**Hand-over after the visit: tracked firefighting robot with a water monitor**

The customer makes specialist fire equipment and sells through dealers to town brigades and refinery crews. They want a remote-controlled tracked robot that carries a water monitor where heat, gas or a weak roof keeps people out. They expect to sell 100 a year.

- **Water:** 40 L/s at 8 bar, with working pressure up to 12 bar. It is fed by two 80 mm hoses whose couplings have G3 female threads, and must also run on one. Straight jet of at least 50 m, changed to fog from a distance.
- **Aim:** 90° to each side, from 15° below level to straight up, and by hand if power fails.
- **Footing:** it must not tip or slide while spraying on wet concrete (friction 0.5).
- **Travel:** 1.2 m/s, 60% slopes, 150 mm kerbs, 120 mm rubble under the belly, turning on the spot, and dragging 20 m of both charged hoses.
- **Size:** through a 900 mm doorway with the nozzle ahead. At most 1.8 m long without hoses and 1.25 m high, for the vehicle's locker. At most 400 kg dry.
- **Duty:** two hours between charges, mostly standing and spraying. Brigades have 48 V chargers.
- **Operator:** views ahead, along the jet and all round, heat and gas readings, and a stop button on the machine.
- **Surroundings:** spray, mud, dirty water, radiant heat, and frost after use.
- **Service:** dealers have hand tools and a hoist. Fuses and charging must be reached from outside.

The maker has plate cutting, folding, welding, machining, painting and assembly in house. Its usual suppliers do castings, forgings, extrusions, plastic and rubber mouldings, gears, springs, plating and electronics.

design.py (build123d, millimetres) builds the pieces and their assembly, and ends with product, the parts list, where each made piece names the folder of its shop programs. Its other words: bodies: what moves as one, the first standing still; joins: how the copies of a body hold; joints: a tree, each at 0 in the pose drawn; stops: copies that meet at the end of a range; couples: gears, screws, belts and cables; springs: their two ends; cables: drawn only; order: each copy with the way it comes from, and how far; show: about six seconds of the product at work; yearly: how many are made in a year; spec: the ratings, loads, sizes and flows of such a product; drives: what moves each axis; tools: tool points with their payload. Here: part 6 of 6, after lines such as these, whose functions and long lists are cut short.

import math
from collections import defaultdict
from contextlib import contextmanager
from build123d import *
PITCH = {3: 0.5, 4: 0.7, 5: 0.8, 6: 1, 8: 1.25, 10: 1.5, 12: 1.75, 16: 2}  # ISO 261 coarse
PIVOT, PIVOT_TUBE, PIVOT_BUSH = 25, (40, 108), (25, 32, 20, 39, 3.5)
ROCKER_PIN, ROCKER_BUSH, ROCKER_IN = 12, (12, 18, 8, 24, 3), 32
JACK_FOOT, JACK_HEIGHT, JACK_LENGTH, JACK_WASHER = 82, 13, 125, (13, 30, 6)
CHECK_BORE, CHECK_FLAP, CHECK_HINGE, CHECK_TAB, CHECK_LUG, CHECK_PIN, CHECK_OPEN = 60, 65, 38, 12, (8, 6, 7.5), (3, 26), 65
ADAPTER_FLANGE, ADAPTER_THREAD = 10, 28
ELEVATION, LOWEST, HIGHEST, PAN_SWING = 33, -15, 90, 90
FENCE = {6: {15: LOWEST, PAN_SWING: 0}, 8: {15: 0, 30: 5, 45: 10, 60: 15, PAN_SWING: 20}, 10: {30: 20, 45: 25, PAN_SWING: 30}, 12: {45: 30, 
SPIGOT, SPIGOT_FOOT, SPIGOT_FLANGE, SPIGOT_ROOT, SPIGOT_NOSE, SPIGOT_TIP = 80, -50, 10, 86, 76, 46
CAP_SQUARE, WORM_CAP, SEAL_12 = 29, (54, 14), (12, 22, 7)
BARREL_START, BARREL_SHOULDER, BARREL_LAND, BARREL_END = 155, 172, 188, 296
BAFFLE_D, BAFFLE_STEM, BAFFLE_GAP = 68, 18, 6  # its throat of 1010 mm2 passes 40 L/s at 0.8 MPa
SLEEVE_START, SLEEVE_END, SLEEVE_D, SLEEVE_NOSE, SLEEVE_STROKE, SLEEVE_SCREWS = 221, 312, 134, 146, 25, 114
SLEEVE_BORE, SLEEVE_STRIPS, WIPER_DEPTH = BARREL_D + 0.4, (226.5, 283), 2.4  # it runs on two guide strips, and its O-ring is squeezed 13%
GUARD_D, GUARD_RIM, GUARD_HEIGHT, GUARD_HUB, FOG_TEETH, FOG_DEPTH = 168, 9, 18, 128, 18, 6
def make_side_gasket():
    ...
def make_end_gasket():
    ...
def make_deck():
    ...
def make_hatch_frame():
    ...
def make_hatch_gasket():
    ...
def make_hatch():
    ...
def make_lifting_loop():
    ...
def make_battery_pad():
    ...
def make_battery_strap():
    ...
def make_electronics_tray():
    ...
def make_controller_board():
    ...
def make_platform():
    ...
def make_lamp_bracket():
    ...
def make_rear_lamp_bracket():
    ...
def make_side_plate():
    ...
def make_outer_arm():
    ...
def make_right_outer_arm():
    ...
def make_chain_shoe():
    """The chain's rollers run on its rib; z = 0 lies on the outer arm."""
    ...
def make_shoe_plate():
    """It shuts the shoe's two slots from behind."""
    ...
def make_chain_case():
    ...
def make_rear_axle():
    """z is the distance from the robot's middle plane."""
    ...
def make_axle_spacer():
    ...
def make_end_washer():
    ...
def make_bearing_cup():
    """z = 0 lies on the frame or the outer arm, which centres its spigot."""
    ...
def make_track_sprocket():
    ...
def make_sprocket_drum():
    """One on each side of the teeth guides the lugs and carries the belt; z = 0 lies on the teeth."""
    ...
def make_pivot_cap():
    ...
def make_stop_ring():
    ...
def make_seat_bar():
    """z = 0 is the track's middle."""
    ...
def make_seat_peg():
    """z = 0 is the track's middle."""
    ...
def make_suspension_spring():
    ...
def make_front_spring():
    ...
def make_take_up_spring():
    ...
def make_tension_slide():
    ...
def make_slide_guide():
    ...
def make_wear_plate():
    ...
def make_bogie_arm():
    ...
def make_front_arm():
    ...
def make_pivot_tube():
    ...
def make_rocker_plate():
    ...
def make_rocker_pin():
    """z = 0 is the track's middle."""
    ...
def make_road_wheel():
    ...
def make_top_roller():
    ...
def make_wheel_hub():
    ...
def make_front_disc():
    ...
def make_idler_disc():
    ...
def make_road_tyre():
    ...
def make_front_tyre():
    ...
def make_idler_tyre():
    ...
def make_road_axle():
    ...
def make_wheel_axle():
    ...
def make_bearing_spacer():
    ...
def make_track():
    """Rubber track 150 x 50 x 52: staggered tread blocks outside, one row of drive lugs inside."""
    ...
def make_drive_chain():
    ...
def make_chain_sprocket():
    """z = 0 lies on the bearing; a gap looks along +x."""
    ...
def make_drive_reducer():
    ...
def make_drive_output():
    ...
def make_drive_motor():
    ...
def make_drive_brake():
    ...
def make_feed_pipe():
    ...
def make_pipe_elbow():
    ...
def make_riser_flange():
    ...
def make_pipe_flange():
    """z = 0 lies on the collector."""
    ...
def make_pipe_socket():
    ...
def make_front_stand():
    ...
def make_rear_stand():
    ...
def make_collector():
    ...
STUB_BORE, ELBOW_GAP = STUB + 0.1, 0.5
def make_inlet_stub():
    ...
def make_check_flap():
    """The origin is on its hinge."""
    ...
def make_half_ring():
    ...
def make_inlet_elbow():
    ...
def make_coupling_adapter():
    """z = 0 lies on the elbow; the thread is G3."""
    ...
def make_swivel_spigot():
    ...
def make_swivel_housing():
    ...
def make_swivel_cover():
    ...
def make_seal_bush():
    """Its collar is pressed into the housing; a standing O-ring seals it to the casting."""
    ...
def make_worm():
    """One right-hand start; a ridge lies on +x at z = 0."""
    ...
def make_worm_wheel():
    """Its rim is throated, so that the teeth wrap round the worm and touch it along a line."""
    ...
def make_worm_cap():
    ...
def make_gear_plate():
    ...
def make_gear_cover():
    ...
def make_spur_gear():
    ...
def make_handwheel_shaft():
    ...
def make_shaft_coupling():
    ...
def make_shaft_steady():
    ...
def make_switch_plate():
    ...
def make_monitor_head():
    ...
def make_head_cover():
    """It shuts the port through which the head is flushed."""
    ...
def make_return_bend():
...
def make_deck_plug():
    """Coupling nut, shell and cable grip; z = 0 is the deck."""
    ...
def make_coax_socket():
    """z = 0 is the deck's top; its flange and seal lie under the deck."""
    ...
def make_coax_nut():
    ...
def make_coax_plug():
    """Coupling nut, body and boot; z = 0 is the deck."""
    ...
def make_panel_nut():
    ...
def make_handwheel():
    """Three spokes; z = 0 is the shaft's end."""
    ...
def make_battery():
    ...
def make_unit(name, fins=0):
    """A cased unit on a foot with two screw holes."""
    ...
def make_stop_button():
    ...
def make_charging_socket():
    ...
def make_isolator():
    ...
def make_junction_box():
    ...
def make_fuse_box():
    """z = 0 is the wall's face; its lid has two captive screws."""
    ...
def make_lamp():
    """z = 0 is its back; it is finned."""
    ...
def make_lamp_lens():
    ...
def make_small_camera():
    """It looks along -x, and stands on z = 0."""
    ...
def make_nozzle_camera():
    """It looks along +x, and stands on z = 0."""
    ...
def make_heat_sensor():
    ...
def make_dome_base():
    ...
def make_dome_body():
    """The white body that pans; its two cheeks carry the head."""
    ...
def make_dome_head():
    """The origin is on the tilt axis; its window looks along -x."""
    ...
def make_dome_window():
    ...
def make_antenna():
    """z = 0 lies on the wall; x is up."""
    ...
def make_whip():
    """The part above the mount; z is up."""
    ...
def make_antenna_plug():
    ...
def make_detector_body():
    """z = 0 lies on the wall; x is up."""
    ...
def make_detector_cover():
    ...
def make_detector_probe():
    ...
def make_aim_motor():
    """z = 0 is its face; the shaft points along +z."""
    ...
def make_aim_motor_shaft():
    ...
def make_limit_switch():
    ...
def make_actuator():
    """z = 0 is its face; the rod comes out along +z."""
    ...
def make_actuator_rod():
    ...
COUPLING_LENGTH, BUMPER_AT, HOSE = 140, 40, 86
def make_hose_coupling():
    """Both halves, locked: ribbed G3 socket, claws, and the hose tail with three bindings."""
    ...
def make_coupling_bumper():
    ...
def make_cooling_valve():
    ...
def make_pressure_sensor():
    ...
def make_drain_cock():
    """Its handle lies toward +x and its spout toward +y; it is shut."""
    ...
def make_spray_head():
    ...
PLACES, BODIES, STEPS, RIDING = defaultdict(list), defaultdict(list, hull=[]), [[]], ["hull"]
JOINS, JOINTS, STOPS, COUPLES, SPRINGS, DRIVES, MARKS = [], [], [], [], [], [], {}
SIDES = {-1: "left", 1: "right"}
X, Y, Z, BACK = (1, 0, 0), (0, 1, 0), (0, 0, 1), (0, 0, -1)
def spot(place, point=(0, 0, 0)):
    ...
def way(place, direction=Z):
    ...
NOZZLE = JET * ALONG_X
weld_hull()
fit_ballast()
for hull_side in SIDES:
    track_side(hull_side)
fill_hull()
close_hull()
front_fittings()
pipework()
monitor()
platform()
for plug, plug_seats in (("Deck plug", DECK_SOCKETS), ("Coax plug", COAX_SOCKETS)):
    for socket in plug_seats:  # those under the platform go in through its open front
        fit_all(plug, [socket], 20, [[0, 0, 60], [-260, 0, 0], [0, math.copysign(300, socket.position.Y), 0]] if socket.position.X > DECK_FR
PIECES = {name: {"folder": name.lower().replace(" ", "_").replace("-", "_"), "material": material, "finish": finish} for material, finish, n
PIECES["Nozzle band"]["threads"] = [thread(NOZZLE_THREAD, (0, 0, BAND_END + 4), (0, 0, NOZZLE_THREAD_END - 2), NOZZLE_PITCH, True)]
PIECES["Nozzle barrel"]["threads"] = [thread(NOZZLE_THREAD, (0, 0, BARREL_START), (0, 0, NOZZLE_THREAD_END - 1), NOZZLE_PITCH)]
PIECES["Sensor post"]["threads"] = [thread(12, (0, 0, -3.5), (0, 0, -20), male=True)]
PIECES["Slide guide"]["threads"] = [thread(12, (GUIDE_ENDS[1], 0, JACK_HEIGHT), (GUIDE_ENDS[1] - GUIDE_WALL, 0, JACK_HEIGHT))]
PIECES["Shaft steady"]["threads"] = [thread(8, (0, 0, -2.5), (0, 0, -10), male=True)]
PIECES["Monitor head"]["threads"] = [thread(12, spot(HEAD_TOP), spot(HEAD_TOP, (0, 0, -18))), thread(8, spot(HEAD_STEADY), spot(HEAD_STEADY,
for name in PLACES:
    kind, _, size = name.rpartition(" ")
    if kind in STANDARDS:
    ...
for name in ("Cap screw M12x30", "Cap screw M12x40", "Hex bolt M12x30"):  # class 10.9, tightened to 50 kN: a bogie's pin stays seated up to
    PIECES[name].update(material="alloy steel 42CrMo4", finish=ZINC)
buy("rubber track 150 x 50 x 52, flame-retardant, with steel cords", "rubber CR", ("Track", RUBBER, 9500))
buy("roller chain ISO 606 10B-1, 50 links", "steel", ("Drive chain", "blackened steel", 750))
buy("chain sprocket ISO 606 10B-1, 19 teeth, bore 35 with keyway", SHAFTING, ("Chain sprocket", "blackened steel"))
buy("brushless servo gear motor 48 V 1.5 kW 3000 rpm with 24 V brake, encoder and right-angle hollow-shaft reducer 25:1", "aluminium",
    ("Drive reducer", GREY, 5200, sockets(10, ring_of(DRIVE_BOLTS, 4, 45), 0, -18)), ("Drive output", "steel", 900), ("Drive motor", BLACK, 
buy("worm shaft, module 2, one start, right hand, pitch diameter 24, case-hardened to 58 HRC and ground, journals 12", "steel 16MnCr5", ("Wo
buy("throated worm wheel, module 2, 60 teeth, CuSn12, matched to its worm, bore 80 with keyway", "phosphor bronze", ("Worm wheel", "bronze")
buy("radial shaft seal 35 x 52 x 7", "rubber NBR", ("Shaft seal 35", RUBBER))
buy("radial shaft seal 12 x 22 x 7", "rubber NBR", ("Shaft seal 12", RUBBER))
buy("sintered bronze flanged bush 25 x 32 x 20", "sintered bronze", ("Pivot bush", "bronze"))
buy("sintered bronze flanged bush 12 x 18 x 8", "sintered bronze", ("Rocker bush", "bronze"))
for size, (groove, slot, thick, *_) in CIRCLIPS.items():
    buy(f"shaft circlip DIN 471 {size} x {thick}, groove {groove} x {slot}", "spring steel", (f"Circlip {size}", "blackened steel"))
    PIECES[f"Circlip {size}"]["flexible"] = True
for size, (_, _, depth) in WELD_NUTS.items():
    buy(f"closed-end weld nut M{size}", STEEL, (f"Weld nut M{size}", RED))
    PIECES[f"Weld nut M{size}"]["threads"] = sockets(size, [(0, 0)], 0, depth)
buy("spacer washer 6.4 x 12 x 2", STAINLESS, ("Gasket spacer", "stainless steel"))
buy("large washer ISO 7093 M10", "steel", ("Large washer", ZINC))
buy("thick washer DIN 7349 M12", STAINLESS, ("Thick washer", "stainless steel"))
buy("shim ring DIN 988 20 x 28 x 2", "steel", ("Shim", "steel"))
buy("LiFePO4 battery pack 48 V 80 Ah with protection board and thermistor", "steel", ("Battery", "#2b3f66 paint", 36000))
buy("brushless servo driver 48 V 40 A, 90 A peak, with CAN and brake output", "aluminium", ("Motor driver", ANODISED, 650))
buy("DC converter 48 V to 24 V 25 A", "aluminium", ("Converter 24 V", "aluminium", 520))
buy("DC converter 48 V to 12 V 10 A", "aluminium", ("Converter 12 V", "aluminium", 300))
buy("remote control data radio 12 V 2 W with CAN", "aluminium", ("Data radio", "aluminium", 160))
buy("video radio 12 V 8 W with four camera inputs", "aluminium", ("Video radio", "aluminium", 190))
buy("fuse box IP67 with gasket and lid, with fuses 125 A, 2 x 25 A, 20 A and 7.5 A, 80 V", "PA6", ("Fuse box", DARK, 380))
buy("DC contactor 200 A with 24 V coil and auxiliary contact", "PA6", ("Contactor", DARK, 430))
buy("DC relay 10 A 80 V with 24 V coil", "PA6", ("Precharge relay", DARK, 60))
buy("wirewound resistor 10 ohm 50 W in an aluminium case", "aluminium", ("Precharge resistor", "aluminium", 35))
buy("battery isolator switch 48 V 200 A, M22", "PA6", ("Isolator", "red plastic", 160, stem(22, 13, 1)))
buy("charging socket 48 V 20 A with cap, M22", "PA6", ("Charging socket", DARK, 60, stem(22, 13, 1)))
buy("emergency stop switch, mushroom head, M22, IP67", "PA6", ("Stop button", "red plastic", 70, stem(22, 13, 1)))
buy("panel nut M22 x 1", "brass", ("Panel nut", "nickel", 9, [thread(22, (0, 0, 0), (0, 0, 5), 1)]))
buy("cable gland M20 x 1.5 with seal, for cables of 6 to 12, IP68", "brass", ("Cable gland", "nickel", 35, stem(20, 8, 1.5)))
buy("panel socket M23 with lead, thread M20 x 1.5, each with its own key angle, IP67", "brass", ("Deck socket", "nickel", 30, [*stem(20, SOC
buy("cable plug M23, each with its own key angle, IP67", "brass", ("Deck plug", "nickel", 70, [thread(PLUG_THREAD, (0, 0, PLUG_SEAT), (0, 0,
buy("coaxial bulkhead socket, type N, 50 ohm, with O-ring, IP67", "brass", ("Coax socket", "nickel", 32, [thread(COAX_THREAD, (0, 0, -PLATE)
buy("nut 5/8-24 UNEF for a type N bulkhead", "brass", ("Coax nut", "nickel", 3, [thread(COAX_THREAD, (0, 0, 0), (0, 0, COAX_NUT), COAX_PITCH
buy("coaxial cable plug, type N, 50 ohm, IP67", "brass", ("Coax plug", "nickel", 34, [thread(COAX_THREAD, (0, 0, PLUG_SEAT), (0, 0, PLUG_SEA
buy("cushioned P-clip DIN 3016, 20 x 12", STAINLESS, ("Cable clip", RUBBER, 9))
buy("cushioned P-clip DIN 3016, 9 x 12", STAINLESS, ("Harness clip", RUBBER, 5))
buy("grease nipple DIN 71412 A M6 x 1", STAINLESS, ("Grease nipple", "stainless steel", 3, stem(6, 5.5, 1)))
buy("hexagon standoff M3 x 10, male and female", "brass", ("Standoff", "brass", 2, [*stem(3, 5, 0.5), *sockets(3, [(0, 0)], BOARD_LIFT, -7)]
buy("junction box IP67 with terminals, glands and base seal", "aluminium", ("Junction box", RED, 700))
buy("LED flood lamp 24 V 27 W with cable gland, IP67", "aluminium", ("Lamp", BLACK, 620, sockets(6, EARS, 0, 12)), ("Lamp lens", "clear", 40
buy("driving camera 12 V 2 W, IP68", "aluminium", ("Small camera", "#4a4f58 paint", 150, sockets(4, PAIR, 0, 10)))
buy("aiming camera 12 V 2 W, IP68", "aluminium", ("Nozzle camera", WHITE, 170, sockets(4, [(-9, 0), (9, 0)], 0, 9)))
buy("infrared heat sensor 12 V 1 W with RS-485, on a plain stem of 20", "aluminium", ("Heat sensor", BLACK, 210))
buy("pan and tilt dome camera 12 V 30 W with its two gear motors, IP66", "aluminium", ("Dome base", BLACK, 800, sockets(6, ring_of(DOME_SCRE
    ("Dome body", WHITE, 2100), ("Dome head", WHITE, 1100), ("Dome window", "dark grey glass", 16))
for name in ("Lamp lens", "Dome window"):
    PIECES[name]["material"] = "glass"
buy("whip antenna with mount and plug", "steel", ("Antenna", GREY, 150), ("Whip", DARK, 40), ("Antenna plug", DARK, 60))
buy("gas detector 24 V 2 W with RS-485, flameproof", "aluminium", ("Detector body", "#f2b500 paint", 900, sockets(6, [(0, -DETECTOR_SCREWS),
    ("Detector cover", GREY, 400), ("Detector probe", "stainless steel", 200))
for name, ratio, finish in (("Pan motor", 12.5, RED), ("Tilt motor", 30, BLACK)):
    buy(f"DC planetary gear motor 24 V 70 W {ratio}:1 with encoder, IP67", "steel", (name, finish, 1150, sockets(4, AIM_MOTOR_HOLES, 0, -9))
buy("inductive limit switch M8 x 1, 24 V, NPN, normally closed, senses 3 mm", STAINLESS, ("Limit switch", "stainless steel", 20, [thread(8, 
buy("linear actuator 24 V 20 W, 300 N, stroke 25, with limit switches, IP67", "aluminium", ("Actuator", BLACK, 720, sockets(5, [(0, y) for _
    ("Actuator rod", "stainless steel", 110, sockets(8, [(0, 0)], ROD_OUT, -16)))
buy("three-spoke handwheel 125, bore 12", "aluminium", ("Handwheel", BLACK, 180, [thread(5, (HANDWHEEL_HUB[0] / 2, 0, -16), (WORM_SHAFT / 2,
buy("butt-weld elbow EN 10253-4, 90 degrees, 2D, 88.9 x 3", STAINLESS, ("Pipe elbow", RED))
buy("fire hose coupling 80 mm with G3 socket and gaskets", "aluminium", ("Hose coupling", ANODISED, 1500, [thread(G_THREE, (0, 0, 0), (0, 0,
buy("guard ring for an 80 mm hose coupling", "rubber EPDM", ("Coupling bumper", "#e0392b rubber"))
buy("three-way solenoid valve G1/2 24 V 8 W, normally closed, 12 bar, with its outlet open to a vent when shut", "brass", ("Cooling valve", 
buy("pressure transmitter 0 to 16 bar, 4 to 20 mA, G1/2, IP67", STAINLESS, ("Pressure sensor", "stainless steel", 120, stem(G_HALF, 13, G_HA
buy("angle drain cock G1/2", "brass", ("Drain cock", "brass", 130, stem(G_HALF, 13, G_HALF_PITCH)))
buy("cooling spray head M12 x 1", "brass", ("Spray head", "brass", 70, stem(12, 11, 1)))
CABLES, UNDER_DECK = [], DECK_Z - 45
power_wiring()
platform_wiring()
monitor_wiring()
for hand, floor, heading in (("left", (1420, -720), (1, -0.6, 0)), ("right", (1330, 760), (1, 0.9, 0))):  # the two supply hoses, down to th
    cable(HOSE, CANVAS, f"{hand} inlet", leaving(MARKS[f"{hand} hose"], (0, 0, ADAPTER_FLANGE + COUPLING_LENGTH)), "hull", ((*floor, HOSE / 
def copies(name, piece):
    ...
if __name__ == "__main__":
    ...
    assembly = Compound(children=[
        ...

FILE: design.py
        *copies("O-ring 76", make_o_ring(76)),  # O-ring 76
        *copies("Key 8x7x40", make_key("8x7x40")),  # Key 8x7x40
        *copies("Drive reducer", make_drive_reducer()),  # Drive reducer
        *copies("Drive output", make_drive_output()),  # Drive output
        *copies("Drive motor", make_drive_motor()),  # Drive motor
        *copies("Drive brake", make_drive_brake()),  # Drive brake
        *copies("Cap screw M10x40", make_cap_screw(10, 40)),  # Cap screw M10x40
        *copies("Wear plate", make_wear_plate()),  # Wear plate
        *copies("Slide guide", make_slide_guide()),  # Slide guide
        *copies("Tension slide", make_tension_slide()),  # Tension slide
        *copies("Take-up spring", make_take_up_spring()),  # Take-up spring
        *copies("Nut M12", make_nut(12)),  # Nut M12
        *copies("Stud M12x125", make_stud(12, JACK_LENGTH)),  # Stud M12x125
        *copies("Thin nut M12", make_thin_nut(12, PITCH[12])),  # Thin nut M12
        *copies("Thick washer", make_ring(*JACK_WASHER)),  # Thick washer
        *copies("Cap screw M12x40", make_cap_screw(12, 40)),  # Cap screw M12x40
        *copies("Wheel axle", make_wheel_axle()),  # Wheel axle
        *copies("Button screw M8x50", make_button_screw(8, 50)),  # Button screw M8x50
        *copies("Wheel hub", make_wheel_hub()),  # Wheel hub
        *copies("Idler disc", make_idler_disc()),  # Idler disc
        *copies("Idler tyre", make_idler_tyre()),  # Idler tyre
        *copies("Inner ring 6204", make_inner_ring("6204")),  # Inner ring 6204
        *copies("Outer ring 6204", make_outer_ring("6204")),  # Outer ring 6204
        *copies("Bearing spacer", make_bearing_spacer()),  # Bearing spacer
        *copies("Large washer", make_ring(10.5, 30, 2.5)),  # Large washer
        *copies("Hex bolt M10x20", make_hex_bolt(10, 20)),  # Hex bolt M10x20
        *copies("Top roller", make_top_roller()),  # Top roller
        *copies("Bearing cup", make_bearing_cup()),  # Bearing cup
        *copies("Rear axle", make_rear_axle()),  # Rear axle
        *copies("Key 10x8x32", make_key("10x8x32")),  # Key 10x8x32
        *copies("Track sprocket", make_track_sprocket()),  # Track sprocket
        *copies("Sprocket drum", make_sprocket_drum()),  # Sprocket drum
        *copies("Cap screw M6x16", make_cap_screw(6, 16)),  # Cap screw M6x16
        *copies("Axle spacer", make_axle_spacer()),  # Axle spacer
        *copies("Outer arm", make_outer_arm()),  # Outer arm
        *copies("Grease nipple", make_grease_nipple()),  # Grease nipple
        *copies("Chain shoe", make_chain_shoe()),  # Chain shoe
        *copies("Shoe plate", make_shoe_plate()),  # Shoe plate
        *copies("Hex bolt M8x25", make_hex_bolt(8, 25)),  # Hex bolt M8x25
        *copies("Countersunk screw M6x20", make_countersunk_screw(6, 20)),  # Countersunk screw M6x20
        *copies("Key 10x8x22", make_key("10x8x22")),  # Key 10x8x22
        *copies("Chain sprocket", make_chain_sprocket()),  # Chain sprocket
        *copies("End washer", make_end_washer()),  # End washer
        *copies("Countersunk screw M10x25", make_countersunk_screw(10, 25)),  # Countersunk screw M10x25
        *copies("Drive chain", make_drive_chain()),  # Drive chain
        *copies("Chain case", make_chain_case()),  # Chain case
        *copies("Button screw M6x40", make_button_screw(6, 40)),  # Button screw M6x40
        *copies("Front arm", make_front_arm()),  # Front arm
        *copies("Pivot tube", make_pivot_tube()),  # Pivot tube
        *copies("Stop ring", make_stop_ring()),  # Stop ring
        *copies("Seat peg", make_seat_peg()),  # Seat peg
        *copies("Pivot bush", make_bush(*PIVOT_BUSH)),  # Pivot bush
        *copies("Hex bolt M12x30", make_hex_bolt(12, 30)),  # Hex bolt M12x30
        *copies("Front disc", make_front_disc()),  # Front disc
        *copies("Front tyre", make_front_tyre()),  # Front tyre
        *copies("Pivot cap", make_pivot_cap()),  # Pivot cap
        *copies("Cap screw M10x25", make_cap_screw(10, 25)),  # Cap screw M10x25
        *copies("Front spring", make_front_spring()),  # Front spring
        *copies("Bogie arm", make_bogie_arm()),  # Bogie arm
        *copies("Seat bar", make_seat_bar()),  # Seat bar
        *copies("Rocker plate", make_rocker_plate()),  # Rocker plate
        *copies("Road wheel", make_road_wheel()),  # Road wheel
        *copies("Road tyre", make_road_tyre()),  # Road tyre
        *copies("Road axle", make_road_axle()),  # Road axle
        *copies("Shim", make_ring(20, 28, 2)),  # Shim
        *copies("Rocker bush", make_bush(*ROCKER_BUSH)),  # Rocker bush
        *copies("Cap screw M8x20", make_cap_screw(8, 20)),  # Cap screw M8x20
        *copies("Rocker pin", make_rocker_pin()),  # Rocker pin
        *copies("Circlip 12", make_circlip(ROCKER_PIN)),  # Circlip 12
        *copies("Circlip 25", make_circlip(PIVOT)),  # Circlip 25
        *copies("Suspension spring", make_suspension_spring()),  # Suspension spring
        *copies("Track", make_track()),  # Track
        *copies("Side plate", make_side_plate()),  # Side plate
        *copies("Button screw M8x20", make_button_screw(8, 20)),  # Button screw M8x20
        *copies("Button screw M6x16", make_button_screw(6, 16)),  # Button screw M6x16
        *copies("Right outer arm", make_right_outer_arm()),  # Right outer arm
        *copies("Battery pad", make_battery_pad()),  # Battery pad
        *copies("Battery", make_battery()),  # Battery
        *copies("Battery strap", make_battery_strap()),  # Battery strap
        *copies("Cap screw M8x12", make_cap_screw(8, 12)),  # Cap screw M8x12
        *copies("Isolator", make_isolator()),  # Isolator
        *copies("Panel nut", make_panel_nut()),  # Panel nut
        *copies("Charging socket", make_charging_socket()),  # Charging socket
        *copies("Fuse box", make_fuse_box()),  # Fuse box
        *copies("Cap screw M6x20", make_cap_screw(6, 20)),  # Cap screw M6x20
        *copies("Electronics tray", make_electronics_tray()),  # Electronics tray
        *copies("Motor driver", make_unit("Motor driver", fins=7)),  # Motor driver
        *copies("Converter 24 V", make_unit("Converter 24 V", fins=7)),  # Converter 24 V
        *copies("Converter 12 V", make_unit("Converter 12 V", fins=7)),  # Converter 12 V
        *copies("Data radio", make_unit("Data radio")),  # Data radio
        *copies("Video radio", make_unit("Video radio")),  # Video radio
        *copies("Contactor", make_unit("Contactor")),  # Contactor
        *copies("Precharge relay", make_unit("Precharge relay")),  # Precharge relay
        *copies("Precharge resistor", make_unit("Precharge resistor")),  # Precharge resistor
        *copies("Cap screw M4x8", make_cap_screw(4, 8)),  # Cap screw M4x8
        *copies("Standoff", make_standoff()),  # Standoff
        *copies("Controller board", make_controller_board()),  # Controller board
        *copies("Cap screw M3x6", make_cap_screw(3, 6)),  # Cap screw M3x6
        *copies("Cap screw M6x12", make_cap_screw(6, 12)),  # Cap screw M6x12
        *copies("Side gasket", make_side_gasket()),  # Side gasket
        *copies("End gasket", make_end_gasket()),  # End gasket
        *copies("Gasket spacer", make_gasket_spacer()),  # Gasket spacer
        *copies("Deck", make_deck()),  # Deck
        *copies("Hatch frame", make_hatch_frame()),  # Hatch frame
        *copies("Lifting loop", make_lifting_loop()),  # Lifting loop
        *copies("Cable gland", make_gland()),  # Cable gland
        *copies("Deck socket", make_deck_socket()),  # Deck socket
        *copies("Coax socket", make_coax_socket()),  # Coax socket
        *copies("Coax nut", make_coax_nut()),  # Coax nut
        *copies("Small camera", make_small_camera()),  # Small camera
        *copies("Button screw M4x10", make_button_screw(4, 10)),  # Button screw M4x10
        *copies("Button screw M8x16", make_button_screw(8, 16)),  # Button screw M8x16
        *copies("Hatch gasket", make_hatch_gasket()),  # Hatch gasket
        *copies("Hatch", make_hatch()),  # Hatch
        *copies("Button screw M6x20", make_button_screw(6, 20)),  # Button screw M6x20
        *copies("Lamp bracket", make_lamp_bracket()),  # Lamp bracket
        *copies("Hex bolt M6x16", make_hex_bolt(6, 16)),  # Hex bolt M6x16
        *copies("Lamp", make_lamp()),  # Lamp
        *copies("Lamp lens", make_lamp_lens()),  # Lamp lens
        *copies("Junction box", make_junction_box()),  # Junction box
        *copies("Feed pipe", make_feed_pipe()),  # Feed pipe
        *copies("Pipe elbow", make_pipe_elbow()),  # Pipe elbow
        *copies("Riser flange", make_riser_flange()),  # Riser flange
        *copies("Pipe flange", make_pipe_flange()),  # Pipe flange
        *copies("Front stand", make_front_stand()),  # Front stand
        *copies("Rear stand", make_rear_stand()),  # Rear stand
        *copies("Pipe socket", make_pipe_socket()),  # Pipe socket
        *copies("Cooling valve", make_cooling_valve()),  # Cooling valve
        *copies("Pressure sensor", make_pressure_sensor()),  # Pressure sensor
        *copies("Collector", make_collector()),  # Collector
        *copies("Drain cock", make_drain_cock()),  # Drain cock
        *copies("O-ring 82", make_o_ring(82)),  # O-ring 82
        *copies("Inlet stub", make_inlet_stub()),  # Inlet stub
        *copies("O-ring 87", make_o_ring(87)),  # O-ring 87
        *copies("Check flap", make_check_flap()),  # Check flap
        *copies("Dowel pin 3x26", make_dowel_pin(3, 26)),  # Dowel pin 3x26
        *copies("O-ring 75", make_o_ring(75)),  # O-ring 75
        *copies("Guide strip 80", make_guide_strip(STUB_BORE)),  # Guide strip 80
        *copies("Half ring", make_half_ring()),  # Half ring
        *copies("Inlet elbow", make_inlet_elbow()),  # Inlet elbow
        *copies("O-ring 72", make_o_ring(72)),  # O-ring 72
        *copies("Coupling adapter", make_coupling_adapter()),  # Coupling adapter
        *copies("Hose coupling", make_hose_coupling()),  # Hose coupling
        *copies("Coupling bumper", make_coupling_bumper()),  # Coupling bumper
        *copies("Countersunk screw M8x20", make_countersunk_screw(8, 20)),  # Countersunk screw M8x20
        *copies("Swivel spigot", make_swivel_spigot()),  # Swivel spigot
        *copies("Dowel pin 6x20", make_dowel_pin(6, 20)),  # Dowel pin 6x20
        *copies("O-ring 81", make_o_ring(81)),  # O-ring 81
        *copies("Swivel cover", make_swivel_cover()),  # Swivel cover
        *copies("Dowel pin 8x24", make_dowel_pin(8, 24)),  # Dowel pin 8x24
        *copies("Inner ring 61916", make_inner_ring("61916")),  # Inner ring 61916
        *copies("Outer ring 61916", make_outer_ring("61916")),  # Outer ring 61916
        *copies("Key 6x6x20", make_key("6x6x20")),  # Key 6x6x20
        *copies("Worm wheel", make_worm_wheel()),  # Worm wheel
        *copies("Inner ring 61816", make_inner_ring("61816")),  # Inner ring 61816
        *copies("Outer ring 61816", make_outer_ring("61816")),  # Outer ring 61816
        *copies("Circlip 80", make_circlip(SPIGOT)),  # Circlip 80
        *copies("O-ring 71", make_o_ring(71)),  # O-ring 71
        *copies("Swivel housing", make_swivel_housing()),  # Swivel housing
        *copies("Seal bush", make_seal_bush()),  # Seal bush
        *copies("Cap screw M5x50", make_cap_screw(5, 50)),  # Cap screw M5x50
        *copies("Switch plate", make_switch_plate()),  # Switch plate
        *copies("Limit switch", make_limit_switch()),  # Limit switch
        *copies("Thin nut M8x1", make_thin_nut(8, 1)),  # Thin nut M8x1
        *copies("Worm", make_worm()),  # Worm
        *copies("Inner ring 6201", make_inner_ring("6201")),  # Inner ring 6201
        *copies("Outer ring 6201", make_outer_ring("6201")),  # Outer ring 6201
        *copies("Worm cap", make_worm_cap()),  # Worm cap
        *copies("Shaft seal 12", make_shaft_seal(*SEAL_12)),  # Shaft seal 12
        *copies("Cap screw M4x25", make_cap_screw(4, 25)),  # Cap screw M4x25
        *copies("Gear plate", make_gear_plate()),  # Gear plate
        *copies("Cap screw M4x16", make_cap_screw(4, 16)),  # Cap screw M4x16
        *copies("Pan motor", make_aim_motor()),  # Pan motor
        *copies("Pan motor shaft", make_aim_motor_shaft()),  # Pan motor shaft
        *copies("Cap screw M4x12", make_cap_screw(4, 12)),  # Cap screw M4x12
        *copies("Spur gear", make_spur_gear()),  # Spur gear
        *copies("Set screw M5x8", make_set_screw(5, 8)),  # Set screw M5x8
        *copies("Gear cover", make_gear_cover()),  # Gear cover
        *copies("Cap screw M5x35", make_cap_screw(5, 35)),  # Cap screw M5x35
        *copies("Handwheel", make_handwheel()),  # Handwheel
        *copies("Cable clip", make_cable_clip(BUNDLE)),  # Cable clip
        *copies("Cap screw M5x10", make_cap_screw(5, 10)),  # Cap screw M5x10
        *copies("Monitor head", make_monitor_head()),  # Monitor head
        *copies("O-ring 28", make_o_ring(28)),  # O-ring 28
        *copies("Head cover", make_head_cover()),  # Head cover
        *copies("Cap screw M5x16", make_cap_screw(5, 16)),  # Cap screw M5x16
        *copies("Dowel pin 10x24", make_dowel_pin(10, 24)),  # Dowel pin 10x24
        *copies("Shaft steady", make_shaft_steady()),  # Shaft steady
        *copies("Handle bracket", make_handle_bracket()),  # Handle bracket
        *copies("Front grip", make_front_grip()),  # Front grip
        *copies("Rear grip", make_rear_grip()),  # Rear grip
        *copies("Cap screw M8x16", make_cap_screw(8, 16)),  # Cap screw M8x16
        *copies("Sensor post", make_sensor_post()),  # Sensor post
        *copies("Heat sensor", make_heat_sensor()),  # Heat sensor
        *copies("Set screw M5x16", make_set_screw(5, 16)),  # Set screw M5x16
        *copies("Nozzle elbow", make_nozzle_elbow()),  # Nozzle elbow
        *copies("Tilt motor", make_aim_motor()),  # Tilt motor
        *copies("Tilt motor shaft", make_aim_motor_shaft()),  # Tilt motor shaft
        *copies("Return bend", make_return_bend()),  # Return bend
        *copies("O-ring 66", make_o_ring(66)),  # O-ring 66
        *copies("Nozzle band", make_nozzle_band()),  # Nozzle band
        *copies("O-ring 63", make_o_ring(63)),  # O-ring 63
        *copies("Nozzle barrel", make_nozzle_barrel()),  # Nozzle barrel
        *copies("Stream shaper", make_stream_shaper()),  # Stream shaper
        *copies("Baffle", make_baffle()),  # Baffle
        *copies("Actuator plate", make_actuator_plate()),  # Actuator plate
        *copies("O-ring 85", make_o_ring(85)),  # O-ring 85
        *copies("Guide strip 90", make_guide_strip(SLEEVE_BORE)),  # Guide strip 90
        *copies("Washer M5", make_washer(5)),  # Washer M5
        *copies("Set screw M5x12", make_set_screw(5, 12)),  # Set screw M5x12
        *copies("Actuator", make_actuator()),  # Actuator
        *copies("Actuator rod", make_actuator_rod()),  # Actuator rod
        *copies("Nozzle sleeve", make_nozzle_sleeve()),  # Nozzle sleeve
        *copies("Sleeve yoke", make_sleeve_yoke()),  # Sleeve yoke
        *copies("Countersunk screw M6x16", make_countersunk_screw(6, 16)),  # Countersunk screw M6x16
        *copies("Nozzle guard", make_nozzle_guard()),  # Nozzle guard
        *copies("Camera bracket", make_camera_bracket()),  # Camera bracket
        *copies("Nozzle camera", make_nozzle_camera()),  # Nozzle camera
        *copies("Cap screw M4x10", make_cap_screw(4, 10)),  # Cap screw M4x10
        *copies("Harness clip", make_cable_clip(HARNESS)),  # Harness clip
        *copies("Shaft coupling", make_shaft_coupling()),  # Shaft coupling
        *copies("Handwheel shaft", make_handwheel_shaft()),  # Handwheel shaft
        *copies("Platform", make_platform()),  # Platform
        *copies("Dome base", make_dome_base()),  # Dome base
        *copies("Dome body", make_dome_body()),  # Dome body
        *copies("Dome head", make_dome_head()),  # Dome head
        *copies("Dome window", make_dome_window()),  # Dome window
        *copies("Antenna", make_antenna()),  # Antenna
        *copies("Whip", make_whip()),  # Whip
        *copies("Antenna plug", make_antenna_plug()),  # Antenna plug
        *copies("Cap screw M5x20", make_cap_screw(5, 20)),  # Cap screw M5x20
        *copies("Nut M5", make_nut(5)),  # Nut M5
        *copies("Stop button", make_stop_button()),  # Stop button
        *copies("Spray head", make_spray_head()),  # Spray head
        *copies("Thin nut M12x1", make_thin_nut(12, 1)),  # Thin nut M12x1
        *copies("Rear lamp bracket", make_rear_lamp_bracket()),  # Rear lamp bracket
        *copies("Nut M6", make_nut(6)),  # Nut M6
        *copies("Detector body", make_detector_body()),  # Detector body
        *copies("Detector cover", make_detector_cover()),  # Detector cover
        *copies("Detector probe", make_detector_probe()),  # Detector probe

        *copies("Hex bolt M6x12", make_hex_bolt(6, 12)),  # Hex bolt M6x12
        *copies("Deck plug", make_deck_plug()),  # Deck plug
        *copies("Coax plug", make_coax_plug()),  # Coax plug
    ])

product = {
    "name": "Tracked firefighting robot with water monitor",
    "yearly": 100,
    "pieces": PIECES,
    "bodies": dict(BODIES),
    # Screws go in with thread-locking sealant, but the hand stop with grease, so that the crew can move it; track frames, chain cases and swivel covers are bedded in flange sealant, which is not drawn
    "joins": JOINS,
    "joints": JOINTS[::-1],
    "stops": STOPS,
    "couples": COUPLES,
    "springs": SPRINGS,
    "drives": DRIVES,
    "tools": [{"on": "Nozzle guard-1", "at": spot(NOZZLE, (0, 0, SLEEVE_END + GUARD_HEIGHT)), "payload_kg": 2}],  # the water in the nozzle
    # 48 V, 125 A: battery, fuse, isolator, contactor, two servo drivers (40 A, 90 A peak each), each with a phase cable and a brake and encoder cable to its gear motor.
    # Before the contactor closes, the precharge relay fills the drivers' capacitors through 10 ohm (5.2 A at most) until they report 95% of the battery's voltage; after 0.5 s
    #   without that the start is given up. The contactor's auxiliary contact goes to the board, which refuses to start if it has not opened.
    # All five fuses lie in the box on the rear wall: the main one, 25 A to the charging socket ahead of the isolator, 25 A to both converters and the precharge from ahead of
    #   the contactor, and 20 A and 7.5 A between the converters and the board.
    # 24 V from a 25 A converter, 16.5 A with everything on: the board itself; pan and tilt motors (bridges limited to 5.6 and 3.3 A, with encoder and two limit switch inputs each)
    #   and the actuator (2.2 A), by the three harnesses at the front; three lamps (3.4 A) and the cooling valve (0.4 A) on switched outputs; the gas detector (RS-485); the pressure sensor (4 to 20 mA).
    # 12 V: both radios, dome camera (RS-485), three cameras and the heat sensor (RS-485). Drivers and data radio hang on the board's CAN bus. The antennas hang on N bulkheads.
    # Each harness that leaves the hull has its own resettable fuse on each supply, and a capacitor carries the processor while one trips. Its signal lines bear 24 V.
    #   An axis whose sensors lose their supply reads both limits, and stands.
    # The stop button feeds the coils of contactor and precharge relay, which the board also switches, and both brakes (0.6 A each), and wakes the bridges: pressed, it cuts every drive but the dome's.
    "cables": CABLES,
    # Fuses, isolator and charging socket are reached from outside. To repair what lies in the hull, the deck (92 kg with all on it) is hoisted by its loop and two eye bolts, and its leads are
    # pulled from the board. Without a hoist, platform, collector and monitor unplug and come off one by one: the hatch then opens on the contactor, and the bare deck weighs 21 kg.
    "order": STEPS[0],
    "show": [{"move": {"left drive": 360, "right drive": 360, "camera pan": 40}, "seconds": 1.5},
             {"move": {"pan": 50, "tilt": 25, "camera tilt": 25}, "seconds": 1.5},
             {"move": {"pan": -60, "tilt": FENCE[8][60] - ELEVATION, "spray": -SLEEVE_STROKE, "camera pan": -40}, "seconds": 2},
             {"move": {"pan": 0, "tilt": 0, "spray": 0, "camera pan": 0, "camera tilt": 0}, "seconds": 1.5}],
    "spec": {"grams": 340000,
             "volts": 48, "run_hours": 2,
             "flows": [{"of": "water", "bar": 12, "in": spot(MARKS[f"{hand} hose"], (0, 0, ADAPTER_FLANGE + COUPLING_LENGTH - 5)), "out": spot(NOZZLE, (0, 0, SLEEVE_END - 2)),
                        "open": {f"{hand} check valve": CHECK_OPEN}, "shut": {f"{hand} check valve": 0}, "bore": BAFFLE_GAP - 1} for hand in SIDES.values()],
             "loads": [{"on": "Nozzle barrel-1", "newtons": 1600, "way": way(NOZZLE, BACK), "at": spot(NOZZLE, (0, 0, BARREL_END))},  # the jet's recoil: 40 L/s at 40 m/s
                       {"in": "Monitor head-1", "bar": 12}, {"in": "Collector-1", "bar": 12}]},
}
